**Kick-off: remote controlled heavy load mover**

Machinery movers want to shift machine tools through finished halls without a forklift or a winch crew. We will build them a battery-powered, radio-controlled mover. One side of the load is jacked down onto it, the rest stands on the passive skates that customers already own, and one person drives it all while walking alongside.

**Targets**
- Carry 10 t, and tow 20 t on passive skates.
- Load face round, 290 mm across and 165 mm above the floor, to match those skates.
- The load must keep its heading while the mover steers beneath it.
- Turn on the spot under the full 10 t on dry sealed concrete, within a 1.3 m circle.
- At least 6 m/min under load.
- 48 V supply, 2 kW of drive power in all, and 3 hours' running per charge in mixed work: loaded one way, empty back.
- At most 850 mm long, 700 mm wide and 180 kg, to suit van tail lifts.
- At least 8 mm clear of the floor. Floors are level, indoors, and uneven by up to 2 mm under the mover. No kerbs.
- Radio range 30 m. It must stop by itself within half a second of losing the signal, and someone standing beside it must be able to stop it too.
- It must hold its position when unpowered. A dead unit must be freed by hand with the load still on it.

**Volume and shop**
We plan 300 a year. We are a steel fabrication and machining shop. We cast neither metal nor resin, and our boring head cannot reach through two walls of a wide frame in one pass.

**Design reasoning**

**What 10 t asks of a low machine**

The load face takes 98.1 kN, so each of four wheels carries 24.5 kN when the load is central. With 20 t in tow as well, and an assumed rolling coefficient of 0.025, the pull is 30,000 × 9.81 × 0.025 = 7.4 kN.

Turning on the spot is harder. The wheels scrub sideways 97 mm ahead of and behind the centre, on a track of 452 mm. At a wheel radius of 67.5 mm, each side needs 4 × 24.5 kN × 0.097 / 0.452 × 0.0675 = 1.42 kN m times the floor's friction. I take 1,450 N m to allow for twist in the contact patches. At a friction of 0.8 that is 1,160 N m a side, and this sizes the drives.

**Steering under a load that keeps its heading**

A steered axle needs room to swing and a steering actuator. Driving the left and right wheels separately needs neither, and turns the mover on the spot. The load therefore stands on a free turntable.

A plain sliding turntable at a friction of 0.1 would resist with 98.1 kN × 0.1 × 0.069 m = 680 N m. I use a needle thrust bearing, 120 × 155 mm and only 6 mm high. Two ribs run beneath its rollers. A PTFE-faced ring lies 0.05 mm under the rim and catches an off-centre load before the king pin's play is used up. The pin, in a bronze bush, takes the towing force and no weight.

**Wheels that fit beside the deck**

Disc, gap and deck take 18 + 1 + 12 mm, which puts the deck's underside at 134 mm. The 135 mm wheels stand outside the deck, under thin covers at 140 mm. They are 90 mm wide, with a hard polyurethane tread (TPU, 70 Shore D) on a C45 core. Steel rims would mark finished floors. I estimate that the tread squeezes by 0.34 mm, still to be tested. Grooves in the core hold it against side scrub, and a knurl against torque.

**Torque from 1 kW a side**

A 1,000 W motor gives 3.18 N m at 3,000 rpm. A 70:1 planetary gearbox and a 14:33 gear pair make 165:1. At 88% efficiency that is 462 N m a side, and 1,248 N m at 2.7 times the rated current. A 50:1 gearbox would stop at 891 N m, enough only for a friction of 0.61. The gearbox sees 1,248 × 14/33 = 529 N m, against its 600 N m peak rating.

Motor and gearbox are 208 mm long and the inner walls stand 210 mm apart, so two cannot lie end to end. One lies across the rear and the other across the front. The 115 mm gearbox passes 2.15 mm beyond the end plate, so that plate has a window under a hollowed, welded cover. The slimmer motor needs only a pocket.

**One pinion for two wheels**

Driving one wheel a side would leave traction to whichever wheel the floor happens to load. A chain to the second wheel would see 25 kN and need a tensioner for both directions. I use an idler gear.

At peak the tooth force is 529 / 0.021 = 25.2 kN, or 27.8 kN along the line of action. The pinion therefore runs between two needle bearings at 13.9 kN each (32 kN static), which keeps side load off the gearbox. The idler gets about twice the tooth force, up to 53 kN, on a bearing good for 105 kN. Gears are carburised 16MnCr5. The drive gear is 40 mm wide because it carries both wheels' torque; the others beyond it are 30 mm.

**Hubs that are built on the bench**

Gear and wheel form one hub on two tapered roller bearings, turning on a fixed 40 mm axle. If one wheel takes the whole peak, the inner bearing of the driven hub sees about 60 kN. Side scrub in a full-load pivot can add up to 14 kN, and the sum would overload a bearing like the other six, which are good for 71 kN static. As both loads are estimates, I ask for at least 1.1 × (60 + 14) = 81.4 kN static here. It is a 33008, 22 mm wide instead of 19 mm, and the seal ring beside it is 3 mm shorter to make room. A full-load pivot still has to test it. The gear drives the wheel through a hexagon, and a stepped press-fit spigot centres it. A spacer ground to suit each hub sets 0.05 mm of end play.

An M12 screw draws the axle against the inner wall, which takes side thrust both ways. The outer end can slide, so welding tolerances between the walls do not preload the bearings.

**A frame bored in two stages**

At 300 a year, laser- and plasma-cut S355 plate with locating tabs suits our shop. All gear centres lie in the inner walls. These are faced to 13.5 mm and bored after stress relief, while the sides are still open. The outer walls are then welded on and bored in line with the finished seats, so the boring head never has to reach through both. The deck's seats are milled last.

Only the treads and the remote's case need moulds, and as we cast no resin, both must come from an outside moulder. The side covers and most of the battery box are folded or flat 304 sheet.

**The battery trails behind**

The pack measures 375 × 200 × 104 mm, and the space between the ribs is 210 × 122 mm. It goes into a box on two castors, hinged to the chassis so that it can follow the floor by 10 degrees each way. Two spring bolts and one plug release it. Ten leads for motors, sensors and brakes cross the 36.5 mm gap in a 25 mm conduit.

**Stopping, holding and freeing**

Each motor has a spring-applied 4 N m brake, which holds 4 × 165 = 660 N m at the wheels. Two stop buttons in series, one at each end of the box, cut the supply to the contactor's coil and both brakes, so the drives stop and the brakes set without software. The same supply hangs on a 0.2 s timer that only valid radio packets renew. The antenna stands outside the steel box.

A hexagon rod runs from each brake to the outside of the chassis. A quarter turn with an 8 mm socket frees its drive. The remote's stick tips lie about 6 mm below its guard, so it can lie face down without driving off.

**Building and servicing**

Gearmotors go in from below, then brakes, pinions and guards, then hubs and idlers, each pinned by its axle from outside. Turntable, belly guard and side covers follow, and the box is pinned on last. The gears are greased through two plugs a side with the side cover off. To change the wheel farther from the pinion, take off cap, belly guard and the axle's end screw, pull the axle by its outer thread and lower the hub. The nearer wheel follows in the same way, once the idler is out too.

**Check against the brief**

- 10 t carried: to be tested. I estimate 200 MPa in the end plates with the load central, and 250 MPa in the deck with it over an axle.
- 20 t towed: met at the assumed rolling coefficient; rated pull is 2 × 462 / 0.0675 = 13.7 kN against 7.4 kN.
- Load face: met, 290 mm across at 165 mm. Free heading: met, 360 degrees.
- Turn on the spot: to be tested. The torque reaches a friction of 0.86; a grippier floor needs a wider arc or less load. If dry sealed concrete proves to be such a floor, the target is missed, and motors and gearboxes must give more torque.
- 1.3 m circle: met, 1.17 m.
- Speed: met, 7.7 m/min at rated torque, where 6 are asked.
- 48 V and 2 kW: met, with a 48 V pack and 2 × 1,000 W.
- 3 hours: to be tested. The pack holds 48 × 60 = 2.9 kWh. Rolling 30 t without a break takes 7.4 kN × 0.128 m/s / 0.88 = 1.1 kW before motor losses, so it would not last 3 hours of that.
- Size: met, 749 × 619 mm over latches, cover and screw heads, within 850 × 700 mm.
- Mass: met on paper. The specification aims at 138 kg, but my sum of the assemblies is about 158 kg, of the 180 kg allowed. Frame and wheels make up most of it.
- Floor clearance: not yet shown. On paper it is 10.85 mm under the lowest screw heads and about 10.5 mm loaded. Where a 2 mm high spot lies right under a screw head, 8.5 mm is left. M5 screws, with heads 2.75 mm high, would leave 7.4 mm there, so the belly guard has M3 screws with heads of 1.65 mm. As the tread's squeeze is an estimate, this must be measured under full load, also with the load over one axle. If less than 8 mm is left, the chassis' lower edge must go up.
- 2 mm unevenness: to be tested. The frame has no rocker, and I estimate 230 MPa.
- Range and half-second stop: to be tested; the timer takes 0.2 s of it.
- Local stop: missed beside a wide load. The box has a button at each end, as a single one on the right would be hard to reach from the left, but both sit low. As the box can swing under a wide load when the mover steers, each side of the load also needs a hung-on radio stop button, without whose packets the timer runs out. Its case, power and mounting still have to be worked out, and so does how it shares the radio channel with the remote; the model doesn't have these buttons. A trial must then show that someone standing on either side can press one without reaching under the load.
- Unpowered hold: met on level floors, where the brakes hold 2 × 660 / 0.0675 = 19.6 kN.
- Hand release: to be tested. The rods end at the chassis' sides, 74.5 mm above the floor, so under a wide load the socket needs an extension that can be turned from beside it. That isn't in the model yet.

The weak spots come from my own choices, and are still open. The treads carry more than castor wheels of this size usually do, so loads should not be parked on them. But a dead mover has to stand under its load, so a standing test must show how long the treads bear that; if it is too short, they need more width or another compound. Pinion flanks have a finite life in full-load pivots, so before release a load test must set when the pinions are to be changed.

design.py (build123d, millimetres) builds the pieces and their assembly, and ends with product, the parts list, where each made piece names the folder of its shop programs. Its other words: bodies: what moves as one, the first standing still; joins: how the copies of a body hold; joints: a tree, each at 0 in the pose drawn; after: joints that move first; holds_by: the pair that keeps a setting, or hand, or load; loose: taken away before the rest moves; stops: copies that meet at the end of a range; couples: gears, screws, belts and cables; rolls: how it runs on the floor; springs: their two ends; cables: drawn only; order: each copy with the way it comes from, and how far; show: about six seconds of the product at work; along: threaded on before the wire is fixed; bends: pressed aside as the other moves; carries: the load of its use; yearly: how many are made in a year; spec: the ratings, loads, sizes and flows of such a product; drives: what moves each axis; tools: tool points with their payload; unit: two parts of one bought reducer or screw. Part 1 of 4:

FILE: design.py
"""Radio-controlled machinery skate: 10 t on the turntable, 20 t in tow.

x runs across the chassis, y forward, z up; the origin is on the floor under the turntable.
The left drive is the right one turned half round, so both sides share every piece.
"""

import math

from build123d import *


# ---- Frame
CHASSIS_W, CHASSIS_L = 570, 445
DECK_W, DECK_T, DECK_CORNER = 355, 12, 8
SKIRT_Z, DECK_Z, SIDE_Z = 14, 134, 140  # lower edge of the walls, underside of the deck, top of the side bays
END_T, OUTER_T = 10, 10
INNER_X, INNER_T, FACING = 105, 15, 1.5  # it carries all the gear centres, and is faced on both sides in the welded frame
FACING_TOP, FACING_SHORT, FACING_CORNER = 121, 1, 40  # the faced land in the wheel bay stops short of deck and end plates
PAD_D = 81  # the spot face for the gearbox, cut from behind through the pinion's seat
RIB_Y, RIB_T, RIB_EAR = 66, 10, 15  # under the thrust bearing's rollers
TAB_Z, TAB_H, TAB_PLAY = 75, 40, 0.2  # locating tabs
PLASMA_PLAY, TAB_RELIEF_D = 1.2, 12  # the inner wall is plasma cut, and its tabs are milled
RIB_HOLE_D, RIB_WINDOW_D, RIB_WINDOW_X = 32, 50, -66  # cable ways and a lightening hole
WALL_L = CHASSIS_L - 2 * END_T
BAY_X, OUTER_X = INNER_X + INNER_T - FACING, CHASSIS_W / 2 - OUTER_T  # the two sides of a wheel bay
END_Y = (CHASSIS_L - END_T) / 2
DECK_TOP = DECK_Z + DECK_T
DECK_CLAMPS = [(x * 90, y * 40) for y in (-1, 1) for x in (-1, 1)]  # under the turntable and clear of the welds, to hold the frame on the mill
SHEET_T = 1.5
COVER_W, COVER_EDGE = (CHASSIS_W - DECK_W) / 2, 5.5
COVER_HOLES = [(x * (COVER_W / 2 - COVER_EDGE), y * END_Y) for y in (-1, 1) for x in (-1, 1)]
COVER_X = (CHASSIS_W - COVER_W) / 2
COVER_TAPS = [side * COVER_X + x for side in (1, -1) for x, _ in COVER_HOLES[:2]]
BELLY_TAPS, BELLY_RIB_X, BELLY_CORNER, BELLY_WINDOW = (-255, -135, 135, 255), 80, 5, (95, 92)  # belly guard screws, and its windows for the wheels
BELLY_HOLES = [(x, y * END_Y) for y in (-1, 1) for x in BELLY_TAPS] + [(BELLY_RIB_X, y * RIB_Y) for y in (-1, 1)]
BELLY_VENT, BELLY_VENT_PITCH, BELLY_VENTS = (70, 5), 14, 10  # air for the motors
EDGE_TAP_DEPTH = 11
BELLY_SCREW, BELLY_TAP_DEPTH = 3, 9  # the belly guard's screws are small, for low heads over an uneven floor
CLEAR = {2.5: 2.9, 3: 3.4, 4: 4.5, 5: 5.5, 8: 9, 10: 11, 12: 13.5}  # clearance holes
SINK = {8: 18.2}  # countersinks for ISO 10642
PITCH = {4: 0.7, 5: 0.8, 8: 1.25, 10: 1.5, 12: 1.75}
LEAD = 0.5  # lead-in on seats, bores and shaft ends
EDGE_BREAK = 0.5  # on the cut edges of frame and turntable that a hand meets

# ---- Wheels and axles
# Gear and wheel are one hub, built on the bench with its bearings and seals. It runs on a fixed axle that is drawn against the inner wall.
WHEEL_D, WHEEL_W, WHEEL_X, AXLE_Y = 135, 90, 226, 97
AXLE_Z = WHEEL_D / 2
CORE_D, CORE_HOLES, CORE_HOLE_D, CORE_HOLE_R = 120, 12, 14, 48.5
KEYING, KEYING_PITCH, KEYING_W, KEYING_DEPTH = 5, 16, 4, 1.5  # grooves in the rim, which hold the tread against side scrub
KNURL_DEPTH = 0.6  # the lands between them are knurled, and key it against the drive's torque
TREAD_SLOPE, TREAD_EDGE = 1, 2
TREAD_SHORE_D, TREAD_MODULUS = 70, 250  # the least, in MPa: a quarter of the payload then squeezes the tread by 0.34, or 4.5%
BEARING_BORE, BEARING_D, BEARING_W, CUP_W, SHOULDER_D = 40, 68, 19, 14.5, 60  # tapered roller bearing 32008 X, a pair back to back
SEAL_BORE, SEAL_W, RING_W, LONG_RING_W = 50, 7, 10, 20  # shaft seal DIN 3760, and the outer and inner ring that it runs on
DRIVE_BEARING_W, DRIVE_CUP_W = 22, 18  # tapered roller bearing 33008: the inner one of a driven hub sees up to 74 kN
DRIVE_RING_W = LONG_RING_W + BEARING_W - DRIVE_BEARING_W
N7, G6, SLIP = 0.02, 0.02, 0.1  # a turning outer ring is so tight in its bore; a fixed pin has so much play, and a spacer so much
INNER_CUP_X, OUTER_CUP_X = BAY_X + LONG_RING_W + BEARING_W, WHEEL_X + WHEEL_W / 2 + 1 - RING_W - BEARING_W  # the cups' shoulders
# The spacer is turned long by the fitting stock, and ground to suit its hub and bearings; their tolerances ask for up to 0.64 over the drawn length.
END_PLAY, FITTING_STOCK = 0.05, 0.95
SPACER_D, SPACER_L = 47, OUTER_CUP_X - INNER_CUP_X + END_PLAY
HUB_END = INNER_CUP_X + SPACER_L + BEARING_W + RING_W
COLLAR_D, HEX_FLATS, HEX_L, HEX_CORNER, HEX_ROOT = 80, 72, 14, 5.2, 0.5  # the gear drives its wheel by a hexagon
SPIGOT_D, SPIGOT_TIP_D, SPIGOT_L, SPIGOT_LEAD = 70, 69, 41, 2  # a stepped spigot centres it
SPIGOT_PRESS, PRESS_L = 0.08, 10  # both steps bite only over the last of the way, when the hexagon is in its pocket
NOSE_D, NOSE_SHORT, NOSE_LEAD, AXLE_HEAD_D = 30, 1, 2, 48
PIN_X = INNER_X + NOSE_SHORT
END_SCREW, END_TAP, WASHER_D, WASHER_T = 12, 24, 36, 9  # the same thread in the outer end takes a puller

# ---- Bearing caps
CAP_D, CAP_T, CAP_BOLT_R, CAP_SCREW = 146, 12, 60, 10
CAP_ANGLES = (0, 60, 120, 180, 215, 325)  # the lowest two are drawn up to clear the floor
CAP_HOLES = [(CAP_BOLT_R * math.cos(math.radians(a)), CAP_BOLT_R * math.sin(math.radians(a))) for a in CAP_ANGLES]
CAP_SEAT, CAP_RELIEF, CLAMP_R = 6, 1, 40  # the axle's head bears in wall and cap, and is free to slide there
CAP_HOLLOW_R, CAP_HOLLOW_W = 40, 20  # a lightening groove in its back
AXLE_L = CHASSIS_W / 2 + CAP_SEAT - PIN_X
LOCK_WASHER_T = 2.5

# ---- Spur gears
MODULE, PRESSURE_ANGLE, BACKLASH, SHIFT = 3, 25, 0.15, 0.2  # pinion and idler are shifted outward, the wheels' gears as far inward
PINION_TEETH, GEAR_TEETH, IDLER_TEETH = 14, 33, 32
ROOT_FILLET = 0.9  # the hob leaves it
PINION_W, DRIVE_W, GEAR_W, IDLER_W, PINION_PLAY, GEAR_PLAY = 41, 40, 30, 30, 0.5, 1  # the drive gear takes the torque of both wheels
DRIVE_X = BAY_X + GEAR_PLAY
GEAR_X = DRIVE_X + DRIVE_W - GEAR_W
PINION_CENTRES, IDLER_CENTRES = (MODULE * (teeth + GEAR_TEETH) / 2 for teeth in (PINION_TEETH, IDLER_TEETH))
PINION_Z, IDLER_Z = 74.5, AXLE_Z + math.sqrt(IDLER_CENTRES**2 - AXLE_Y**2)
MESH_ANGLE = -math.degrees(math.asin((PINION_Z - AXLE_Z) / PINION_CENTRES))  # from the pinion to its axle
PINION_Y = AXLE_Y + PINION_CENTRES * math.cos(math.radians(MESH_ANGLE))
MESH_PULL = 7.5  # a gear is drawn so far out of mesh before it is lowered
ROLLER_BORE, ROLLER_D, ROLLER_W, ROLLER_OUTER_W = 35, 62, 36, 35  # roller bearing NNF 5007: the two meshes put up to 53 kN on the idler
SNAP_GROOVE_D, SNAP_D, SNAP_T = 60.2, 65, 1.5
PIN_D, PIN_L = 40, CHASSIS_W / 2 - PIN_X
ROLLER_X, ROLLER_SPACER_D = GEAR_X + (GEAR_W - ROLLER_W) / 2, 42
NEEDLE_BORE, NEEDLE_D, NEEDLE_W, NEEDLE_PLAY = 35, 47, 17, 0.03  # sealed needle bearing RNA 4906 2RS, one on each side of the pinion's teeth
BRACKET_D, BRACKET_PLAY, BRACKET_LEG, BRACKET_NOSE = 88, 1, 16, 28  # its legs and its end wall reach so far toward the axle
BRACKET_ROOM = PINION_W + 2 * PINION_PLAY
BRACKET_L = BRACKET_ROOM + NEEDLE_W
DOWEL_D, DOWEL_L, DOWEL_ANGLE = 8, 20, 120
SHIELD_X, SHIELD_FLANGE, SHIELD_PLAY, SHIELD_INSET = BAY_X + BRACKET_L, 36, 1.5, 0.5  # the guard between gears and wheels
SHIELD_SHORT, SHIELD_SLOT, SHIELD_TAP = 2, 3, 10  # its flat end stops short of the end plate, and is screwed through slots to the pinion bracket
SHIELD_SCREWS = [(SHIELD_X + SHIELD_FLANGE - 8, z) for z in (24, 118)]
GREASE_AT, GREASE_D = [(0, 121), (-150, 124)], 14  # plugs over the idler and over the pinion's mesh

# ---- Gearmotor
GEARBOX_X, GEARBOX_D, GEARBOX_L, OUTPUT_STAGE_L = INNER_X + FACING, 115, 130, 74  # frame size 115; its input stage is as thick as the motor
MOTOR_D, MOTOR_L = 100, 78
MOTOR_X = GEARBOX_X - GEARBOX_L
FLANGE_D, FLANGE_L, FLANGE_BOLT_R, FLANGE_TAP = 88, 12, 35, 22  # six M8 on a 70 circle
RAISED_D, RAISED_H = 80, 2.5  # its raised mounting face
PILOT_H = NEEDLE_W - (BAY_X - GEARBOX_X)  # the needle bearing stands so far out of the wall, and centres the gearbox
SOCKET_FLATS, SOCKET_DEPTH, SOCKET_SUNK = 30, 30, PILOT_H + 1.5  # the hollow output's hexagon, how far the pinion goes into it, and its mouth
PINION_FLATS = SOCKET_FLATS - SLIP
GEARBOX_RATIO, MOTOR_WATTS, MOTOR_RPM, MOTOR_TOP_RPM, OVERLOAD, EFFICIENCY = 70, 1000, 3000, 4000, 2.7, 0.88
BRACKET_ANGLES, SUNK_ANGLES = (90, 150, 210, 270), (-30, 30)  # from the axle: four screws hold the bracket too, two lie flush behind the drive gear
FLANGE_SINK_D, FLANGE_SINK, ACCESS_D, SMALL_ACCESS_D = 14, 8.5, 12, 9
POCKET, POCKET_CORNER, POCKET_DEPTH = (136, 54), 8.5, 7  # room for the motor in each end plate
WINDOW, WINDOW_X = (80, 78), 56.5  # the output stage reaches through the plate, into a hollowed cover that is welded over it
HUMP_LAP, HUMP_T, HUMP_POCKET_H, HUMP_POCKET = 5, 6, 50, 4
POCKET_X, LIFT_Y = POCKET[0] / 2 - INNER_X, 13  # the gearmotor is lifted in so much nearer the middle
BLOCK_X, BLOCK_Z, BLOCK_OUT, BLOCK = -38, 47, 60, (30, 20, 28)  # the motor's socket block: its middle, its face from the axis, its size

# ---- Brake and its hand release
# It plugs onto the motor's tail through the far inner wall. A rod leads its cam out to that side of the skate, clear of box and load.
BRAKE_X, BRAKE_D, BRAKE_L, BRAKE_HOLE_D = MOTOR_X - MOTOR_L, 72, 26, 76
BRAKE_BOLT_R, BRAKE_ANGLES, BRAKE_SINK, BRAKE_TAP, STUB_FLATS, STUB_L = 31, (0, 120, 240), 4.5, 11, 8, 11
RELEASE_R, RELEASE_SWING, CAM_D, CAM_L, CAM_SOCKET = 24, 90, 14, 14, 10
ROD_FLATS, ROD_HOLE_D, ROD_PROUD, ROD_PLAY = 8, 10, 10, 0.5  # for an 8 mm socket or spanner
ROD_X = BRAKE_L - BRAKE_X - CAM_SOCKET + ROD_PLAY
ROD_L = CHASSIS_W / 2 + ROD_PROUD - ROD_X
CLIP_BORE, CLIP_D, CLIP_T, CLIP_GAP, CLIP_GROOVE_W = 7, 14, 0.9, 6.1, 1.1  # DIN 6799, 7
CLIP_X = OUTER_X - ROD_PLAY - CLIP_T

# ---- Turntable
DISC_D, DISC_T, DISC_TOP, DISC_EDGE, DISC_TURNED = 290, 18, 165, 1, -5
SLOT_W, SLOT_L, SLOT_R = 13, 32, 93
SLOT_CORNER = 3.2  # room for a 6 mm cutter
GROOVE_FIRST, GROOVE_PITCH, GROOVES, GROOVE_DEPTH = 26, 10, 12, 1
DISC_Z = DISC_TOP - DISC_T
THRUST_BORE, THRUST_D, THRUST_H, THRUST_SUNK, THRUST_PLAY = 120, 155, 6, 2, 0.25  # AXK 120155 with two washers
DISC_RECESS = THRUST_H - THRUST_SUNK - (DISC_Z - DECK_TOP)
DUST_BORE, DUST_CORD, DUST_GROOVE_W, DUST_GROOVE = 160, 3, 4.5, 1.5
SLIDE_BORE, SLIDE_D, SLIDE_T, SLIDE_GAP = 250, 280, 2, 0.05  # a load off centre lands the rim on this ring before the king pin's play is used up
SLIDE_Z = DISC_Z - SLIDE_GAP - SLIDE_T
KING_HEAD_D, KING_HEAD, KING_RING_R, KING_RING = 38, 4, 12, 0.5
KING_PRESS_D, KING_PRESS, KING_D, KING_PLAY, KING_END = 32, 0.05, 30, 0.14, 5  # half of the play is left once the bush is pressed in
KING_GROOVE_D, KING_GROOVE_W, KING_LIFT = 28.6, 1.6, 0.5  # DIN 471, 30
BOSS_D, BOSS_H, BOSS_SPIGOT_D, BUSH_D, BUSH_PRESS = 64, 18, 52, 36, 0.08
BOSS_Z = DECK_Z - BOSS_H
KING_Z = BOSS_Z - KING_LIFT - KING_GROOVE_W - KING_END

# ---- Box hinge
HINGE_Y, HINGE_Z, LUG_X, LUG_T, BOLT_D, BOLT_PLAY = -240, 75, 187.5, 12, 8, 0.3
HINGE_SWING, LUG_NOSE_R, LUG_NOSE_UP, LUG_HEEL_R, LUG_HEEL_DOWN, LUG_TAB_H = 10, 5, 32, 5, 40, 24  # the stops
LUG_TOP = 16  # above the bolt, at the root
BOLT_TIP_X, BOLT_BEND_X, BOLT_BEND_R, BOLT_HANDLE, BOLT_LEAN, BOLT_TRAVEL = 158, 266, 12, 26, 15, 37
GUIDE_X, GUIDE_L, GUIDE_H, GUIDE_T, GUIDE_EAR, BOLT_COLLAR = 226.5, 61, 40, 3, 16, 3
GUIDE_HOLES = [(x * 21, z * 14) for z in (-1, 1) for x in (-1, 1)]
STRIKER_X, STRIKER_Z, STRIKER_W, STRIKER_H, STRIKER_T = 227, 70, 106, 88, 4  # it leads the stops' moment into the tray's end

# ---- Box
BOX_FRONT, BOX_REAR, BOX_TOP, BOX_SLOPE = -259, -512, 130, 45
BOX_FLOOR, LID_SKIRT, LID_LIP, LID_PLAY, BEND_R = 14, 12, 15, 0.5, 1.5
LID_L = CHASSIS_W - 2 * SHEET_T
LAP_W, LAP_RELIEF = 15, 4  # each end is folded over the lid's top, and plug welded to it
PLUG_WELDS, PLUG_WELD_PITCH, PLUG_WELD_D, PLUG_WELD_IN = 5, 43, 3, 9
TRAY_IN = SHEET_T + LID_PLAY
TRAY_X, TRAY_FRONT, TRAY_REAR = CHASSIS_W / 2 - TRAY_IN, BOX_FRONT - TRAY_IN, BOX_REAR + TRAY_IN
TRAY_L = 2 * (TRAY_X - SHEET_T)
TRAY_TOP, FLOOR_TOP = BOX_TOP - SHEET_T, BOX_FLOOR + SHEET_T
TRAY_LOW = BOX_TOP - BOX_SLOPE + TRAY_IN - SHEET_T * math.sqrt(2)  # the lid's slope seats on the rear wall, where the latches pull
LID_PATH = [(BOX_REAR, BOX_TOP - BOX_SLOPE - LID_LIP), (BOX_REAR, BOX_TOP - BOX_SLOPE), (BOX_REAR + BOX_SLOPE, BOX_TOP), (BOX_FRONT, BOX_TOP), (BOX_FRONT, BOX_TOP - LID_SKIRT)]
LID_NOTCH = [tuple(a - LAP_RELIEF / math.sqrt(2) for a in LID_PATH[2]), *LID_PATH[2:4], (BOX_FRONT, BOX_TOP - LAP_RELIEF)]  # room for the lap's bend
LAP_PATH = [(BOX_TOP + SHEET_T, LAP_W), (BOX_TOP + SHEET_T, 0), (BOX_TOP - LID_SKIRT, 0)]
LAP_L = BOX_FRONT - BOX_REAR - BOX_SLOPE
LAP_Y = BOX_FRONT - LAP_L / 2
TRAY_PATH = [(TRAY_FRONT, TRAY_TOP - 1), (TRAY_FRONT, BOX_FLOOR), (TRAY_REAR, BOX_FLOOR), (TRAY_REAR, TRAY_LOW)]
STRIKER_REACH = HINGE_Y - TRAY_FRONT - STRIKER_T
LATCH_X, LATCH_W, LATCH_PIVOT, LATCH_HOOK_Z = 181, 26, (7, 38), 80.5
LEAF_X, LEAF_L, LEAF_DOWN, LEAF_UP, LEAF_PIN_D, LID_SWING = 85, 60, 15, 12, 4, 100  # the lid's two hinges
KNUCKLE_R, LEAF_HOLES = LEAF_PIN_D / 2 + SHEET_T, [(-20, -9), (20, -9)]
KNUCKLE_Y, KNUCKLE_Z = TRAY_FRONT + KNUCKLE_R, BOX_TOP - LID_SKIRT - KNUCKLE_R
CLINCH_D = 6.4
CASTER_X, CASTER_Y, CASTER_H, CASTER_WHEEL, CASTER_TRAIL = 233, -455, 55, 40, 16
WELL_D, WELL_WALL, WELL_TOP_T = 88.9, 2, 3  # 3 inch pipe
CONDUIT_D, CONDUIT_ROOT, CONDUIT_BORE, CONDUIT_PITCH = 25, 22, 19.6, 3.6
CONDUIT_X, CONDUIT_Y, CONDUIT_Z, CONDUIT_R = -150, -238, 98, 26
CONDUIT_STUB, CONDUIT_GRIP, GROMMET_HOLE = 5, 12, 33  # its straight end in the box, and its length in the plug
LEAD_D, LAY, ROWS, FLAT_LAY = 4.2, 4.3, (3, 4, 3), 4.6  # ten leads: how they lie in the conduit, and side by side in the chassis

# ---- Plug and socket between box and chassis
PLUG_X, PLUG_W, PLUG_T, PLUG_Z, PLUG_TOP, PLUG_NOSE, PLUG_BARB = -20, 54, 29, 70, 112, (44, 16, 12), 0.5
PLUG_BASE_H, HOOD_W = 13, 34
HOOD_X = PLUG_W / 2 - HOOD_W  # where the conduit enters, from the plug's middle
INLET_T, INLET_Z, INLET_FLANGE_T, INLET_WELL_D, INLET_SCREWS = 26, 18, 3, 11, [(-19, 41), (19, 41)]
INLET_TAPS = [(PLUG_X + x, z) for x, z in INLET_SCREWS]
SLEEVE, SLEEVE_Z, SLEEVE_LEADS = (54, 9), 28.5, 13  # the socket's tail, in a slot of the rear plate, and the middle of each motor's leads in it
RIB_HOLE_X = (PLUG_X + SLEEVE_LEADS, -BLOCK_X)  # where the left motor's leads pass the rear and the front rib

# ---- In the box
BATTERY, BATTERY_Y, BATTERY_SLOPE, PAD_T = (375, 200, 104), -400, 31, 2  # 156 cells 21700 stand in ten nested rows of 16, under their protection board
BATTERY_PLUGS, BATTERY_PLUG_Z, BATTERY_PLUG_OUT = (20, -165), 34, 18  # x of plus and minus
BUFFER, BUFFER_X, BUFFER_Z = (80, 48, 8), (-125, 0, 125), 44  # rubber on the rear wall, which stands 4.5 proud of the straps' nuts and screws
BOX_WASHER_T = 1  # under each strap's short screw, whose tip then ends flush in its nut
STRAP_X, STRAP_W, STRAP_FOOT, STRAP_PLAY, STRAP_SCREW_Z = 55, 25, 22, 1, 62
FOAM_L, FOAM_T, FOAM_Y = 40, 4, (76, -44)  # under each strap, next to its bends; drawn as squeezed from 6, at 60 N each
STRAP_HALF, STRAP_H = BATTERY[1] / 2 + STRAP_PLAY, PAD_T + BATTERY[2] + FOAM_T
STRAP_STUD = STRAP_HALF + STRAP_FOOT - 8
STRAP_REAR, STRAP_KNEE, STRAP_HOLE = TRAY_REAR + 2 * SHEET_T - BATTERY_Y, TRAY_LOW - FLOOR_TOP, STRAP_SCREW_Z - FLOOR_TOP
STRAP_PATH = [(STRAP_HALF + STRAP_FOOT, 0), (STRAP_HALF, 0), (STRAP_HALF, STRAP_H), (STRAP_REAR + STRAP_H - STRAP_KNEE, STRAP_H), (STRAP_REAR, STRAP_KNEE), (STRAP_REAR, STRAP_HOLE - 10)]
FOOT_T = 3
DRIVER_AT, DRIVER, DRIVER_HOLES = (-230, -358), (80, 104, 40), [(x * 32, y * 44) for y in (-1, 1) for x in (-1, 1)]
TERMINALS_AT, TERMINALS = (16, 20), (28, 30, 4)  # the driver's plug-in block for phases and sensors
CONTACTOR_AT, CONTACTOR, CONTACTOR_HOLES = (-112, -281), (36, 32, 48), [(-27, 0), (27, 0)]
FUSE_AT, FUSE, FUSE_HOLES = (135, -281), (50, 26, 26), [(-34, 0), (34, 0)]
CONTROL_FUSE_AT, CHARGE_FUSE_AT, BLADE_FUSE, BLADE_FUSE_HOLES = (-17, -287), (235, -385), (18, 20, 24), [(-18, 0), (18, 0)]
STUDS = [(at[0] + x, at[1] + y) for at, holes in ((DRIVER_AT, DRIVER_HOLES), (CONTACTOR_AT, CONTACTOR_HOLES), (FUSE_AT, FUSE_HOLES), (CONTROL_FUSE_AT, BLADE_FUSE_HOLES), (CHARGE_FUSE_AT, BLADE_FUSE_HOLES)) for x, y in holes]
STRAP_STUDS = [(x * STRAP_X, BATTERY_Y + STRAP_STUD) for x in (1, -1)]
HARNESS_Y, TIE_X, TIE_W, TIE_T, TIE_TAB_W, TIE_TAB_T = -287.5, -186, 4.8, 1.3, 20, 3  # where the harness is tied to a tab
HARNESS_W, HARNESS_H = (max(ROWS) - 1) * LAY + LEAD_D, LAY * math.sqrt(3) + LEAD_D
MAIN_BODY, MAIN_NECK = (38, 40), 6.5
MAIN_AT, STOP_AT, METER_AT, CHARGE_AT = (-294, 52, 22), (-345, 52, 16), (-388, 92, 22), (-440, 92, 22)  # y, z, thread
ANTENNA_AT, LEFT_STOP_AT = (-284, 52, 12), (-478, 70, 16)
PANEL_PLAY = 0.3
VENT, VENTS = (30, 4), [(-325 - 10 * k, 52) for k in range(12)]  # air for the driver, and a way out for the horn
FILTER = (124, 38, 3)
BOARD_T, BOARD_HOLE, BOARD_CORNER = 1.6, 3.2, 3
CONTROL_AT, CONTROL, STANDOFF_D, STANDOFF_L = (-380, 96), (150, 50), 4.2, 10
CONTROL_HOLES = [(x * (CONTROL[0] / 2 - 5), y * (CONTROL[1] / 2 - 5)) for y in (-1, 1) for x in (-1, 1)]
SUPPLY_PITCH = 3.96  # JST VH
CONTROL_PORTS = {"supply": (59, -17), "contactor": (46, -17), "right brake": (59, 17), "left brake": (46, 17), "driver": (32, -17), "stop": (-58, 17), "left stop": (-42, 17), "meter": (-58, -17), "radio": (-22, 17)}

# ---- Remote, in its own frame: origin under the middle of the case
REMOTE_AT, REMOTE_TURNED = (-26, -388), 2
PANEL, PANEL_CORNER, PANEL_T, PANEL_Z = (148, 198), 28, 2.5, 62
CASE_RIM, CASE_TOP, CASE_WALL, CASE_PLAY, CASE_DRAFT = 4, 63, 3, 0.3, 1
CASE_LEDGE, CASE_SHOULDER_Z, BOWL_INSET, CASE_SLOPE, CASE_EDGE = 3, 44, 10.5, 1.5, 5  # the tub below its rim
DIMPLE_D, DIMPLE_MOUTH, DIMPLE = 12, 24, 1.5  # the sprue is cut off in this hollow of the floor, clear of what the remote stands on
GASKET_T, GASKET_GAP = 1.5, 1  # foam tape, and the room on the ledge into which the screws squeeze it
PANEL_SCREWS = [(x * sx, y) for x, y in ((60, 86), (64, 0), (60, -86)) for sx in (-1, 1)]
POST_D, PILOT_HOLE = 6, 2.35
STICKS, STICK_D, STICK_BODY_D, STICK_DEPTH, STICK_SCREW_R, STICK_SWING = [(5, 62), (5, -62)], 55, 40, 28, 24, 18
STICK_BALL_R, STICK_PIVOT, BEZEL_T = 18.5, -1, 2
STICK_H = 30  # the tips stay 6 under the guard's crest, so a remote that lies face down works nothing
TOGGLES, TOGGLE_LEAN, TOGGLE_PIVOT = [(-36.5, 26), (-36.5, -26)], 25, 5
START_AT, HORN_AT, REMOTE_STOP_AT, LAMPS = (15, 2), (50, 36), (50, -31), [(59, 71), (61, -66)]
LAMP_D = 6
REMOTE_BOARD_AT, REMOTE_BOARD, REMOTE_BOARD_Z = (10, 0), (90, 110), 11
REMOTE_BOARD_HOLES = [(x * (REMOTE_BOARD[0] / 2 - 5), y * (REMOTE_BOARD[1] / 2 - 5)) for y in (-1, 1) for x in (-1, 1)]
REMOTE_PORTS = {"steer": (-5, 48), "travel": (-5, -48), "speed": (-38, 26), "cruise": (-38, -26), "start": (5, 2), "horn": (38, 36), "stop": (38, -31), "link": (24, 48), "low": (24, -48), "cell": (-38, 8), "charge": (-38, -8), "radio": (-13, 33)}
CELL_D, CELL_L, CELL_X, HOLDER_Z, HOLDER_EAR, HOLDER_T = 18.6, 69, -48, 11, 41, 1.5
JACK_AT, JACK_HOLE = (-30, 28), 8.2  # x, z in the rear wall
AERIAL_AT, AERIAL = (-3, 24), (47, 17, 1)  # x, z on the front wall, clear of board and panel
GUARD_BEND, GUARD_HEM, CASE_PARTING = 2, 2.2, 60  # the bend at the crest is in the middle of the wall
# Guard, from the waist to the middle of a handle: crest x, y, z; heading; flank inward and down; skirt outward and down
GUARD = [
    (77.3, 0, 68.7, 0, 0.3, 7, 4, 0.5),
    (77.7, 28, 70.2, 0, 0.7, 8.5, 4.1, 0.8),
    (80.2, 55, 79, 0, 3.1, 17.3, 5.1, 3.2),
    (81.6, 77, 88.3, 6, 4.7, 26.6, 6.6, 9),
    (79, 91, 93, 20, 7, 31, 8.5, 15),
    (73, 102, 95.5, 37, 5, 26, 12.5, 17),
    (61.5, 110.4, 96.8, 60, 3.2, 13, 17.3, 15.5),
    (38, 113.8, 97, 86, 3, 10, 21.5, 14),
    (0, 114, 97, 90, 3, 10, 22, 14),
]

UP = (Align.CENTER, Align.CENTER, Align.MIN)
DOWN = (Align.CENTER, Align.CENTER, Align.MAX)


# ---------------------------------------------------------------- sketches that several pieces use
def half_section(points):
    """A turned piece's section from (radius, z) corners, to be revolved about Z."""
    with BuildSketch(Plane.XZ) as section:
        with BuildLine():
            Polyline(*points, close=True)
        make_face()
    return section.sketch


def sleeve(bore, outside, length):
    """Corners of a plain ring with a lead-in on every edge."""
    a, b = bore / 2, outside / 2
    return [(a, LEAD), (a + LEAD, 0), (b - LEAD, 0), (b, LEAD), (b, length - LEAD), (b - LEAD, length), (a + LEAD, length), (a, length - LEAD)]


def folded(path):
    """The section of a folded sheet whose metal lies to the right of path, with its bends rounded."""
    points = [Vector(p) for p in path]
    ways = [(b - a).normalized() for a, b in zip(points, points[1:])]
    right = [Vector(w.Y, -w.X) for w in ways]
    mitres = [right[0], *((a + b) / (1 + a.dot(b)) for a, b in zip(right, right[1:])), right[-1]]
    other = [p + m * SHEET_T for p, m in zip(points, mitres)]
    with BuildSketch() as section:
        Polygon(*[(p.X, p.Y) for p in other + points[::-1]], align=None)
        for a, b, *corners in zip(ways, ways[1:], points[1:], other[1:]):
            outer, inner = corners if a.cross(b).Z < 0 else corners[::-1]
            fillet(section.vertices().sort_by_distance(inner)[0], BEND_R)
            fillet(section.vertices().sort_by_distance(outer)[0], BEND_R + SHEET_T)
    return section.sketch


def on_circle(r, angles, turned=0, centre=(0, 0)):
    return [(centre[0] + r * math.cos(math.radians(a + turned)), centre[1] + r * math.sin(math.radians(a + turned))) for a in angles]


def tip_radius(teeth, shift):
    return MODULE * (teeth / 2 + 1 + shift)


def spur(teeth, shift):
    """An involute spur gear's outline, with a tooth on +X."""
    pitch, tip = MODULE * teeth / 2, tip_radius(teeth, shift)
    base, root = pitch * math.cos(math.radians(PRESSURE_ANGLE)), tip - 2.25 * MODULE
    thickness = MODULE * (math.pi / 2 + 2 * shift * math.tan(math.radians(PRESSURE_ANGLE))) - BACKLASH

    def involute(r):
        angle = math.acos(min(base / r, 1))
        return math.tan(angle) - angle

    def flank(r, tooth, side):
        angle = 2 * math.pi * tooth / teeth + side * (thickness / (2 * pitch) + involute(pitch) - involute(r))
        return r * math.cos(angle), r * math.sin(angle)

    def middle(r, tooth):
        return r * math.cos(2 * math.pi * tooth / teeth), r * math.sin(2 * math.pi * tooth / teeth)

    start = max(base, root)
    radii = [start + (tip - start) * (k / 4) ** 1.5 for k in range(5)]
    with BuildSketch() as outline:
        with BuildLine():
            for k in range(teeth):
                for side in (-1, 1):
                    Spline(*[flank(r, k, side) for r in radii])
                    if root < base:
                        Line(flank(root, k, side), flank(base, k, side))
                ThreePointArc(flank(tip, k, -1), middle(tip, k), flank(tip, k, 1))
                ThreePointArc(flank(root, k, 1), middle(root, k + 0.5), flank(root, k + 1, -1))
        make_face()
        fillet(outline.vertices().group_by(SortBy.DISTANCE, tol_digits=2)[0], ROOT_FILLET)
    return outline.sketch


def hexagon_waste(flats, length):
    """What the mill takes from a round to leave a hexagon with a corner on +X, standing on its shoulder at Z = 0."""
    with BuildPart() as waste:
        with BuildSketch():
            Circle(flats)
            RegularPolygon(flats / 2, 6, major_radius=False, mode=Mode.SUBTRACT)
        extrude(amount=length)
        fillet(waste.edges().filter_by(GeomType.LINE).group_by(Axis.Z)[0], HEX_ROOT)
    return waste.part


# ---------------------------------------------------------------- welded frame
def deck_blank():
    with BuildSketch() as blank:
        RectangleRounded(DECK_W, CHASSIS_L, DECK_CORNER)
        Circle(BOSS_SPIGOT_D / 2 + TAB_PLAY, mode=Mode.SUBTRACT)
        with Locations(*DECK_CLAMPS):
            Circle(CLEAR[8] / 2, mode=Mode.SUBTRACT)
    return blank.sketch


DECK_GROOVES = [  # inner radius, outer radius, depth: the seats of thrust bearing, dust ring and slide ring
    (THRUST_BORE / 2 - THRUST_PLAY, THRUST_D / 2 + THRUST_PLAY, THRUST_SUNK),
    (DUST_BORE / 2, DUST_BORE / 2 + DUST_GROOVE_W, DUST_GROOVE),
    (SLIDE_BORE / 2 - THRUST_PLAY, SLIDE_D / 2 + THRUST_PLAY, DECK_TOP - SLIDE_Z),
]


def make_deck():
    with BuildPart() as deck:
        extrude(deck_blank(), DECK_T)
        chamfer(deck.faces().sort_by(Axis.Z)[-1].outer_wire().edges(), EDGE_BREAK)
        for inner, outer, depth in DECK_GROOVES:
            with BuildSketch(Plane.XY.offset(DECK_T)):
                Circle(outer)
                Circle(inner, mode=Mode.SUBTRACT)
            extrude(amount=-depth, mode=Mode.SUBTRACT)
    return deck.part


def wall_outline(top, stock=0, short=0):
    """A lengthwise wall with a tab at each end; its Y is the height above the floor."""
    with BuildSketch() as outline:
        with Locations((0, (SKIRT_Z + top) / 2)):
            Rectangle(WALL_L + 2 * stock, top - SKIRT_Z)
        with Locations((0, TAB_Z)):
            Rectangle(CHASSIS_L - 2 * short, TAB_H + 2 * stock)
    return outline.sketch


SEATS, IDLER_AT, PINION_AT, BRAKE_AT = [(-AXLE_Y, AXLE_Z), (AXLE_Y, AXLE_Z)], (0, IDLER_Z), (-PINION_Y, PINION_Z), (PINION_Y, PINION_Z)
WALL_BOLTS, WALL_SUNK, WALL_DOWELS = (on_circle(FLANGE_BOLT_R, angles, MESH_ANGLE, PINION_AT) for angles in (BRACKET_ANGLES, SUNK_ANGLES, (DOWEL_ANGLE, -DOWEL_ANGLE)))
BRAKE_BOLTS, RELEASE_AT = on_circle(BRAKE_BOLT_R, BRAKE_ANGLES), (PINION_Y + RELEASE_R, PINION_Z)
WALL_CLAMPS = [(y, z + way * CLAMP_R) for y, z in SEATS for way in (1, -1)]  # under the caps, to hold the frame on the mill
WALL_TAPS = [(y + u, z + v) for y, z in SEATS for u, v in CAP_HOLES]
TAB_RELIEFS = [(u * WALL_L / 2, TAB_Z + v * (TAB_H + TAB_RELIEF_D) / 2) for u in (1, -1) for v in (1, -1)]
INNER_BORES = [(SEATS + [IDLER_AT], NOSE_D), ([PINION_AT], NEEDLE_D - N7)]
OUTER_BORES = [(SEATS, AXLE_HEAD_D), ([IDLER_AT], PIN_D)]
OUTER_HOLES = [
    (WALL_BOLTS + WALL_SUNK, ACCESS_D),  # a straight driver reaches each gearbox screw
    (WALL_DOWELS + [(PINION_Y - u, PINION_Z + v) for u, v in BRAKE_BOLTS], SMALL_ACCESS_D),  # and those of gear guard and brake
    ([RELEASE_AT], ROD_HOLE_D),
]


def inner_wall_blank(stock=0):
    """stock: what the cut leaves a side on tabs and shoulders."""
    with BuildSketch() as blank:
        add(wall_outline(DECK_Z, stock, PLASMA_PLAY))
        with Locations((-RIB_Y, DECK_Z), (RIB_Y, DECK_Z)):
            Rectangle(RIB_T + 2 * PLASMA_PLAY, 2 * (RIB_EAR + PLASMA_PLAY), mode=Mode.SUBTRACT)
        with Locations(BRAKE_AT):
            Circle(BRAKE_HOLE_D / 2, mode=Mode.SUBTRACT)
    return blank.sketch


def make_inner_wall():
    """Z = 0 is the motors' side. Land, spot face, seats and holes are all cut in the welded frame."""
    with BuildPart() as wall:
        extrude(inner_wall_blank(), INNER_T)
        with Locations(*TAB_RELIEFS):
            Hole(TAB_RELIEF_D / 2)
        with Locations(PINION_AT):
            Cylinder(PAD_D / 2, FACING, align=UP, mode=Mode.SUBTRACT)
        with BuildSketch(Plane.XY.offset(INNER_T)):  # the land for hubs, idler and pinion bracket
            RectangleRounded(WALL_L - 2 * FACING_SHORT, 2 * FACING_TOP, FACING_CORNER)
        extrude(amount=-FACING, mode=Mode.SUBTRACT)
        with Locations(Plane.XY.offset(INNER_T - FACING)):
            for centres, d in INNER_BORES:
                with Locations(*centres):
                    CounterSinkHole(d / 2, d / 2 + LEAD, INNER_T, 90)
            with Locations(*WALL_BOLTS):
                Hole(CLEAR[8] / 2)
            with Locations(*WALL_SUNK):
                CounterSinkHole(CLEAR[8] / 2, SINK[8] / 2, INNER_T, 90)
            with Locations(*WALL_DOWELS):
                Hole(DOWEL_D / 2)
    return wall.part


def outer_wall_blank():
    with BuildSketch() as blank:
        add(wall_outline(SIDE_Z))
        for centres, d in OUTER_HOLES:
            with Locations(*centres):
                Circle(d / 2, mode=Mode.SUBTRACT)
        with Locations(*WALL_CLAMPS):
            Circle(CLEAR[8] / 2, mode=Mode.SUBTRACT)
    return blank.sketch


def make_outer_wall():
    with BuildPart() as wall:
        extrude(outer_wall_blank(), OUTER_T)
        chamfer(wall.faces().sort_by(Axis.Z)[-1].edges().group_by(SortBy.LENGTH)[-1], EDGE_BREAK)
        with Locations(Plane.XY.offset(OUTER_T)):
            for centres, d in OUTER_HOLES:
                with Locations(*centres):
                    CounterSinkHole(d / 2, d / 2 + EDGE_BREAK, OUTER_T, 90)
            for centres, d in OUTER_BORES:
                with Locations(*centres):
                    CounterSinkHole(d / 2, d / 2 + LEAD, OUTER_T, 90)
            with Locations(*WALL_TAPS):
                Hole(CAP_SCREW / 2)
    return wall.part


def end_blank(rear):
    with BuildSketch() as blank:
        with Locations((0, (SKIRT_Z + SIDE_Z) / 2)):
            Rectangle(CHASSIS_W, SIDE_Z - SKIRT_Z)
        with Locations((0, SIDE_Z)):
            Rectangle(DECK_W + 2 * TAB_PLAY, 2 * (SIDE_Z - DECK_Z), mode=Mode.SUBTRACT)
        for x, t in ((INNER_X, INNER_T), (OUTER_X, OUTER_T)):
            with Locations((x + t / 2, TAB_Z), (-x - t / 2, TAB_Z)):
                Rectangle(t + 2 * TAB_PLAY, TAB_H + 2 * TAB_PLAY, mode=Mode.SUBTRACT)
        with Locations((WINDOW_X, PINION_Z)):
            RectangleRounded(*WINDOW, 3, mode=Mode.SUBTRACT)
        if rear:
            with Locations((LUG_X, HINGE_Z), (-LUG_X, HINGE_Z)):
                Rectangle(LUG_T + 2 * TAB_PLAY, LUG_TAB_H + 2 * TAB_PLAY, mode=Mode.SUBTRACT)
            with Locations((PLUG_X, SLEEVE_Z)):
                SlotOverall(SLEEVE[0] + 2 * TAB_PLAY, SLEEVE[1] + 2 * TAB_PLAY, mode=Mode.SUBTRACT)
    return blank.sketch


END_TAPS = [(x, SIDE_Z, -1, 5, EDGE_TAP_DEPTH) for x in COVER_TAPS] + [(x, SKIRT_Z, 1, BELLY_SCREW, BELLY_TAP_DEPTH) for x in BELLY_TAPS]  # x, edge, way in, size, depth
FACE_TAPS = [(-x, z) for x, z in SHIELD_SCREWS]


def end_plate(rear):
    """Z = 0 is the inner face."""
    with BuildPart() as plate:
        extrude(end_blank(rear), END_T)
        chamfer(plate.faces().sort_by(Axis.Z)[-1].outer_wire().edges(), EDGE_BREAK)
        with BuildSketch():
            with Locations((POCKET_X, PINION_Z)):
                RectangleRounded(*POCKET, POCKET_CORNER)
        extrude(amount=POCKET_DEPTH, mode=Mode.SUBTRACT)
        for x, edge, way, d, depth in END_TAPS:
            with Locations(Plane((x, edge, END_T / 2), z_dir=(0, way, 0))):
                Cylinder(d / 2, depth, align=UP, mode=Mode.SUBTRACT)
        with Locations(*FACE_TAPS, *INLET_TAPS * rear):
            Hole(5 / 2)
    return plate.part


def make_front_plate():
    return end_plate(rear=False)


def make_rear_plate():
    return end_plate(rear=True)


def gearbox_cover_blank():
    with BuildSketch() as blank:
        RectangleRounded(WINDOW[0] + 2 * HUMP_LAP, WINDOW[1] + 2 * HUMP_LAP, HUMP_LAP)
    return blank.sketch


def make_gearbox_cover():
    with BuildPart() as cover:
        extrude(gearbox_cover_blank(), HUMP_T)
        with BuildSketch():
            RectangleRounded(WINDOW[0], HUMP_POCKET_H, POCKET_CORNER)
        extrude(amount=HUMP_POCKET, mode=Mode.SUBTRACT)
    return cover.part


def rib_blank():
    with BuildSketch() as blank:
        with Locations((0, (SKIRT_Z + DECK_Z) / 2)):
            Rectangle(2 * INNER_X, DECK_Z - SKIRT_Z)
        with Locations((0, DECK_Z - RIB_EAR / 2)):
            Rectangle(2 * BAY_X, RIB_EAR)
        with Locations(*[(x, BLOCK_Z) for x in RIB_HOLE_X]):
            Circle(RIB_HOLE_D / 2, mode=Mode.SUBTRACT)
        with Locations((RIB_WINDOW_X, TAB_Z)):
            Circle(RIB_WINDOW_D / 2, mode=Mode.SUBTRACT)
    return blank.sketch


def make_cross_rib():
    with BuildPart() as rib:
        extrude(rib_blank(), RIB_T)
        with Locations(Plane((BELLY_RIB_X, SKIRT_Z, RIB_T / 2), z_dir=(0, 1, 0))):
            Cylinder(BELLY_SCREW / 2, BELLY_TAP_DEPTH, align=UP, mode=Mode.SUBTRACT)
    return rib.part


def lug_blank():
    """X runs back from the bolt. Nose and heel each meet the striker plate at one end of the swing."""
    cos, sin = math.cos(math.radians(HINGE_SWING)), math.sin(math.radians(HINGE_SWING))
    nose = ((STRIKER_REACH - LUG_NOSE_R - LUG_NOSE_UP * sin) / cos, LUG_NOSE_UP)
    heel = ((STRIKER_REACH - LUG_HEEL_R - LUG_HEEL_DOWN * sin) / cos, -LUG_HEEL_DOWN)
    lean = math.atan2(nose[0] - heel[0], nose[1] - heel[1]) + math.asin((LUG_NOSE_R - LUG_HEEL_R) / math.dist(nose, heel))
    touch = [(x + r * math.cos(lean), y - r * math.sin(lean)) for (x, y), r in ((nose, LUG_NOSE_R), (heel, LUG_HEEL_R))]
    root, bottom = HINGE_Y + CHASSIS_L / 2, -LUG_HEEL_DOWN - LUG_HEEL_R
    rise = math.atan2(nose[1] - LUG_TOP, nose[0] - root) + math.asin(LUG_NOSE_R / math.dist(nose, (root, LUG_TOP)))
    crown = (nose[0] - LUG_NOSE_R * math.sin(rise), nose[1] + LUG_NOSE_R * math.cos(rise))
    with BuildSketch() as blank:
        with BuildLine():
            Polyline((heel[0], bottom), (root, bottom), (root, LUG_TOP), crown)
            RadiusArc(crown, touch[0], LUG_NOSE_R)
            Line(*touch)
            RadiusArc(touch[1], (heel[0], bottom), LUG_HEEL_R)
        make_face()
        with Locations((root - END_T / 2, 0)):
            Rectangle(END_T, LUG_TAB_H)
    return blank.sketch


def make_hinge_lug():
    with BuildPart() as lug:
        extrude(lug_blank(), LUG_T)
        with Locations((0, 0, LUG_T)):
            CounterSinkHole((BOLT_D + BOLT_PLAY) / 2, (BOLT_D + BOLT_PLAY) / 2 + LEAD, LUG_T, 90)
    return lug.part


BOSS_L = BOSS_H + DECK_T
BOSS_SECTION = [
    (BUSH_D / 2, LEAD), (BUSH_D / 2 + LEAD, 0), (BOSS_D / 2 - LEAD, 0), (BOSS_D / 2, LEAD), (BOSS_D / 2, BOSS_H), (BOSS_SPIGOT_D / 2, BOSS_H),
    (BOSS_SPIGOT_D / 2, BOSS_L - LEAD), (BOSS_SPIGOT_D / 2 - LEAD, BOSS_L), (BUSH_D / 2 + LEAD, BOSS_L), (BUSH_D / 2, BOSS_L - LEAD),
]


def make_pivot_boss():
    with BuildPart() as boss:
        revolve(half_section(BOSS_SECTION), Axis.Z)
    return boss.part


# ---------------------------------------------------------------- covers
def side_cover_blank():
    with BuildSketch() as blank:
        RectangleRounded(COVER_W - 2 * TAB_PLAY, CHASSIS_L, 1)
        with Locations(*COVER_HOLES):
            Circle(CLEAR[5] / 2, mode=Mode.SUBTRACT)
    return blank.sketch


def make_side_cover():
    with BuildPart() as cover:
        extrude(side_cover_blank(), SHEET_T)
    return cover.part


def belly_guard_blank():
    with BuildSketch() as blank:
        RectangleRounded(CHASSIS_W, CHASSIS_L, BELLY_CORNER)
        with GridLocations(2 * WHEEL_X, 2 * AXLE_Y, 2, 2):
            RectangleRounded(*BELLY_WINDOW, 2, mode=Mode.SUBTRACT)
        with Locations((0, PINION_Y), (0, -PINION_Y)):
            with GridLocations(BELLY_VENT_PITCH, 0, BELLY_VENTS, 1):
                SlotOverall(*BELLY_VENT, rotation=90, mode=Mode.SUBTRACT)
        with Locations(*BELLY_HOLES):
            Circle(CLEAR[BELLY_SCREW] / 2, mode=Mode.SUBTRACT)
    return blank.sketch


def make_belly_guard():
    with BuildPart() as guard:
        extrude(belly_guard_blank(), SHEET_T)
    return guard.part


def cap_blank():
    with BuildSketch() as blank:
        Circle(CAP_D / 2)
        with Locations((0, SKIRT_Z - AXLE_Z)):  # flat underneath, level with the wall
            Rectangle(CAP_D, CAP_D, align=(Align.CENTER, Align.MAX), mode=Mode.SUBTRACT)
    return blank.sketch


def make_bearing_cap():
    with BuildPart() as cap:
        extrude(cap_blank(), CAP_T)
        with Locations(*CAP_HOLES):
            Hole(CLEAR[CAP_SCREW] / 2)
        Cylinder(AXLE_HEAD_D / 2, CAP_SEAT + CAP_RELIEF, align=UP, mode=Mode.SUBTRACT)
        chamfer(cap.edges(Select.LAST).filter_by(GeomType.CIRCLE).sort_by(Axis.Z)[0], LEAD)
        with BuildSketch():
            Circle(CAP_HOLLOW_R + CAP_HOLLOW_W / 2)
            Circle(CAP_HOLLOW_R - CAP_HOLLOW_W / 2, mode=Mode.SUBTRACT)
        extrude(amount=CAP_SEAT + CAP_RELIEF, mode=Mode.SUBTRACT)
    return cap.part

# The gear guard's X runs down from the floor's level and its Y along the chassis
SHIELD_PATH = [(WALL_L / 2, SHIELD_FLANGE), (WALL_L / 2, 0), (SHIELD_SHORT - WALL_L / 2, 0)]
SHIELD_H, SHIELD_MIDDLE = DECK_Z - SKIRT_Z - 2 * SHIELD_INSET, -(DECK_Z + SKIRT_Z) / 2


def gear_guard_openings():
    """Each hub's collar comes up a slot, and moves across into mesh."""
    r = COLLAR_D / 2 + SHIELD_PLAY
    with BuildSketch() as openings:
        with Locations(*[(-z - r, y + MESH_PULL / 2) for y, z in SEATS]):
            RectangleRounded(DECK_Z, 2 * r + MESH_PULL, r, align=(Align.MIN, Align.CENTER))
        for (y, z), d in ((IDLER_AT, PIN_D + 2 * SHIELD_PLAY), (PINION_AT, NEEDLE_BORE + 2 * SHIELD_SLOT), (RELEASE_AT, ROD_HOLE_D + SHIELD_SLOT), *[(spot, GREASE_D) for spot in GREASE_AT]):
            with Locations((-z, y)):
                Circle(d / 2)
        with Locations(*[(-z, y) for y, z in WALL_DOWELS]):
            SlotCenterToCenter(SHIELD_SLOT, CLEAR[5], rotation=90)
    return openings.sketch


def make_gear_guard():
    with BuildPart() as guard:
        extrude(Plane.YZ.offset(SHIELD_MIDDLE) * folded(SHIELD_PATH), SHIELD_H / 2, both=True)
        extrude(gear_guard_openings(), SHEET_T, mode=Mode.SUBTRACT)
        with Locations(*[Plane.XZ * Pos(-z, x - SHIELD_X) for x, z in SHIELD_SCREWS]):
            Hole(CLEAR[5] / 2)
    return guard.part


# ---------------------------------------------------------------- wheels and gears
def pin_section(seat_d, head_d, shoulder, length):
    """A fixed axle: a nose in the inner wall, a cone up to the bearing's seat, and a head that draws the bearing against the wall."""
    nose, seat, head, cone = (NOSE_D - G6) / 2, (seat_d - G6) / 2, (head_d - G6) / 2, BAY_X + LEAD - PIN_X
    return [
        (0, 0), (nose - NOSE_LEAD, 0), (nose, NOSE_LEAD), (nose, cone), (seat, cone + seat - nose), (seat, shoulder - PIN_X), (head - LEAD, shoulder - PIN_X),
        (head, shoulder - PIN_X + LEAD), (head, length - 1), (head - 1, length), (0, length),
    ]


AXLE_SECTION = pin_section(BEARING_BORE, AXLE_HEAD_D, HUB_END, AXLE_L)
PIN_SECTION = pin_section(ROLLER_BORE, PIN_D, ROLLER_X + ROLLER_W, PIN_L)


def fixed_pin(section):
    with BuildPart() as pin:
        revolve(half_section(section), Axis.Z)
        with Locations((0, 0, 0), (0, 0, section[-1][1] - END_TAP)):
            Cylinder(END_SCREW / 2, END_TAP, align=UP, mode=Mode.SUBTRACT)
    return pin.part


def make_axle():
    return fixed_pin(AXLE_SECTION)


def make_idler_pin():
    return fixed_pin(PIN_SECTION)


SPACER_SECTION, ROLLER_SPACER_SECTION = sleeve(BEARING_BORE + SLIP, SPACER_D, SPACER_L), sleeve(ROLLER_BORE + SLIP, ROLLER_SPACER_D, ROLLER_X - BAY_X)
RING_SECTION, LONG_RING_SECTION, DRIVE_RING_SECTION = (sleeve(BEARING_BORE + SLIP / 2, SEAL_BORE, width) for width in (RING_W, LONG_RING_W, DRIVE_RING_W))


def make_axle_spacer():
    with BuildPart() as spacer:
        revolve(half_section(SPACER_SECTION), Axis.Z)
    return spacer.part


def make_seal_ring():
    with BuildPart() as seal_ring:
        revolve(half_section(RING_SECTION), Axis.Z)
    return seal_ring.part


def make_long_seal_ring():
    with BuildPart() as seal_ring:
        revolve(half_section(LONG_RING_SECTION), Axis.Z)
    return seal_ring.part


def make_drive_seal_ring():
    with BuildPart() as seal_ring:
        revolve(half_section(DRIVE_RING_SECTION), Axis.Z)
    return seal_ring.part


def make_idler_spacer():
    with BuildPart() as spacer:
        revolve(half_section(ROLLER_SPACER_SECTION), Axis.Z)
    return spacer.part


CUP_R, CORE_FACE = (BEARING_D - N7) / 2, WHEEL_W / 2
HEX_POCKET, SPIGOT_END = HEX_L + LEAD, HEX_L + SPIGOT_L - CORE_FACE
CORE_STEPS = (HEX_POCKET - CORE_FACE, SPIGOT_END + 1, OUTER_CUP_X - WHEEL_X)
CORE_LANDS = (CORE_STEPS[0] + 1, SPIGOT_END - SPIGOT_LEAD - PRESS_L)  # where the two steps of the spigot begin to bite
CORE_BORE = [  # from the gear's side to the outer one
    (HEX_FLATS / 2, -CORE_FACE), (HEX_FLATS / 2, CORE_STEPS[0]), (SPIGOT_D / 2, CORE_LANDS[0]), (SPIGOT_D / 2, CORE_LANDS[1] - 1), (SPIGOT_TIP_D / 2, CORE_LANDS[1]),
    (SPIGOT_TIP_D / 2, CORE_STEPS[1]), (SHOULDER_D / 2, CORE_STEPS[1]), (SHOULDER_D / 2, CORE_STEPS[2]), (CUP_R, CORE_STEPS[2]), (CUP_R, CORE_FACE - 1), (CUP_R + LEAD, CORE_FACE),
]
KEYING_Z = [(k - (KEYING - 1) / 2) * KEYING_PITCH for k in range(KEYING)]
CORE_RIM = [(CORE_D / 2 - KEYING_DEPTH * sunk, z + side * KEYING_W / 2) for z in KEYING_Z for sunk, side in ((0, -1), (1, -1), (1, 1), (0, 1))]


def make_wheel_core():
    with BuildPart() as core:
        revolve(half_section([(CORE_D / 2, -CORE_FACE), *CORE_RIM, (CORE_D / 2, CORE_FACE), *CORE_BORE[::-1]]), Axis.Z)
        with BuildSketch(Plane.XY.offset(-CORE_FACE)) as pocket:
            RegularPolygon((HEX_FLATS + SLIP) / 2, 6, major_radius=False)
            fillet(pocket.vertices(), HEX_CORNER)
        extrude(amount=HEX_POCKET, mode=Mode.SUBTRACT)
        chamfer(core.faces().sort_by(Axis.Z)[0].inner_wires()[0].edges(), LEAD)
        with PolarLocations(CORE_HOLE_R, CORE_HOLES, start_angle=180 / CORE_HOLES):
            Hole(CORE_HOLE_D / 2)
    return core.part


def make_tread():
    side = [(CORE_D / 2, CORE_FACE), (WHEEL_D / 2, CORE_FACE - TREAD_SLOPE)]
    with BuildPart() as tread:
        revolve(half_section(side + [(r, -z) for r, z in side[::-1]] + CORE_RIM), Axis.Z)
        fillet(tread.edges().filter_by(GeomType.CIRCLE).sort_by(SortBy.RADIUS)[-2:], TREAD_EDGE)
    return tread.part


GEAR_R, IDLER_R, PINION_R = tip_radius(GEAR_TEETH, -SHIFT), tip_radius(IDLER_TEETH, SHIFT), tip_radius(PINION_TEETH, SHIFT)
GEAR_SEAT, GEAR_HEX, GEAR_STEP = INNER_CUP_X - GEAR_X, WHEEL_X - CORE_FACE - GEAR_X, WHEEL_X + CORE_LANDS[0] + PRESS_L - GEAR_X
SPIGOT_R, SPIGOT_TIP_R = (SPIGOT_D + SPIGOT_PRESS) / 2, (SPIGOT_TIP_D + SPIGOT_PRESS) / 2
GEAR_L = GEAR_HEX + HEX_L + SPIGOT_L


def gear_section(width):
    """Drive gear and wheel gear differ only in how far their rims reach toward the inner wall."""
    face = GEAR_W - width
    return [
        (SHOULDER_D / 2, GEAR_SEAT), (CUP_R, GEAR_SEAT), (CUP_R, face + 1), (CUP_R + LEAD, face), (GEAR_R, face), (GEAR_R, GEAR_W), (COLLAR_D / 2 + 1, GEAR_W),
        (COLLAR_D / 2, GEAR_W + 1), (COLLAR_D / 2, GEAR_HEX + HEX_L - LEAD), (COLLAR_D / 2 - LEAD, GEAR_HEX + HEX_L), (SPIGOT_R, GEAR_HEX + HEX_L), (SPIGOT_R, GEAR_STEP),
        (SPIGOT_TIP_R, GEAR_STEP + SPIGOT_LEAD), (SPIGOT_TIP_R, GEAR_L - SPIGOT_LEAD), (SPIGOT_TIP_R - LEAD, GEAR_L), (SHOULDER_D / 2, GEAR_L),
    ]


IDLER_SEAT_R = (ROLLER_D - N7) / 2
IDLER_SECTION = [(IDLER_SEAT_R, LEAD), (IDLER_SEAT_R + LEAD, 0), (IDLER_R, 0), (IDLER_R, IDLER_W), (IDLER_SEAT_R + LEAD, IDLER_W), (IDLER_SEAT_R, IDLER_W - LEAD)]
JOURNAL_R, PINION_X = (NEEDLE_BORE - NEEDLE_PLAY) / 2, GEARBOX_X - SOCKET_SUNK - SOCKET_DEPTH
PINION_HEX, PINION_FROM, PINION_L = SOCKET_DEPTH + 1, BAY_X + PINION_PLAY - PINION_X, BAY_X + BRACKET_L - PINION_X
PINION_SECTION = [
    (0, 0), (SOCKET_FLATS / 2 - LEAD, 0), (JOURNAL_R, 3), (JOURNAL_R, PINION_FROM), (PINION_R, PINION_FROM), (PINION_R, PINION_FROM + PINION_W),
    (JOURNAL_R, PINION_FROM + PINION_W), (JOURNAL_R, PINION_L - 1), (JOURNAL_R - LEAD, PINION_L), (0, PINION_L),
]


def tooth_gaps(teeth, shift):
    """What the hob takes from a gear's blank."""
    with BuildSketch() as gaps:
        Circle(tip_radius(teeth, shift) + MODULE)
        add(spur(teeth, shift), mode=Mode.SUBTRACT)
    return gaps.sketch


def oversize(section, tip):
    """A gear's section with its rim drawn past the tips, for the teeth to be cut from."""
    return [(r + MODULE / 2 * (r == tip), z) for r, z in section]


def hub_gear(width):
    with BuildPart() as gear:
        revolve(half_section(oversize(gear_section(width), GEAR_R)), Axis.Z)
        extrude(Pos(0, 0, GEAR_W) * tooth_gaps(GEAR_TEETH, -SHIFT), width, dir=(0, 0, -1), mode=Mode.SUBTRACT)
        add(Pos(0, 0, GEAR_HEX) * hexagon_waste(HEX_FLATS, HEX_L), mode=Mode.SUBTRACT)
    return gear.part


def make_drive_gear():
    return hub_gear(DRIVE_W)


def make_wheel_gear():
    return hub_gear(GEAR_W)


def make_idler_gear():
    with BuildPart() as gear:
        revolve(half_section(oversize(IDLER_SECTION, IDLER_R)), Axis.Z)
        extrude(tooth_gaps(IDLER_TEETH, SHIFT), IDLER_W, dir=(0, 0, 1), mode=Mode.SUBTRACT)
    return gear.part


def make_pinion():
    """The teeth are cut on the shaft, whose hexagon goes into the gearbox."""
    with BuildPart() as pinion:
        revolve(half_section(oversize(PINION_SECTION, PINION_R)), Axis.Z)
        extrude(Pos(0, 0, PINION_FROM) * tooth_gaps(PINION_TEETH, SHIFT), PINION_W, dir=(0, 0, 1), mode=Mode.SUBTRACT)
        add(Pos(0, 0, PINION_HEX) * Rot(180, 0, 0) * hexagon_waste(PINION_FLATS, PINION_HEX), mode=Mode.SUBTRACT)
    return pinion.part


NEEDLE_SEAT_R, BRACKET_R = (NEEDLE_D - N7) / 2, BRACKET_D / 2
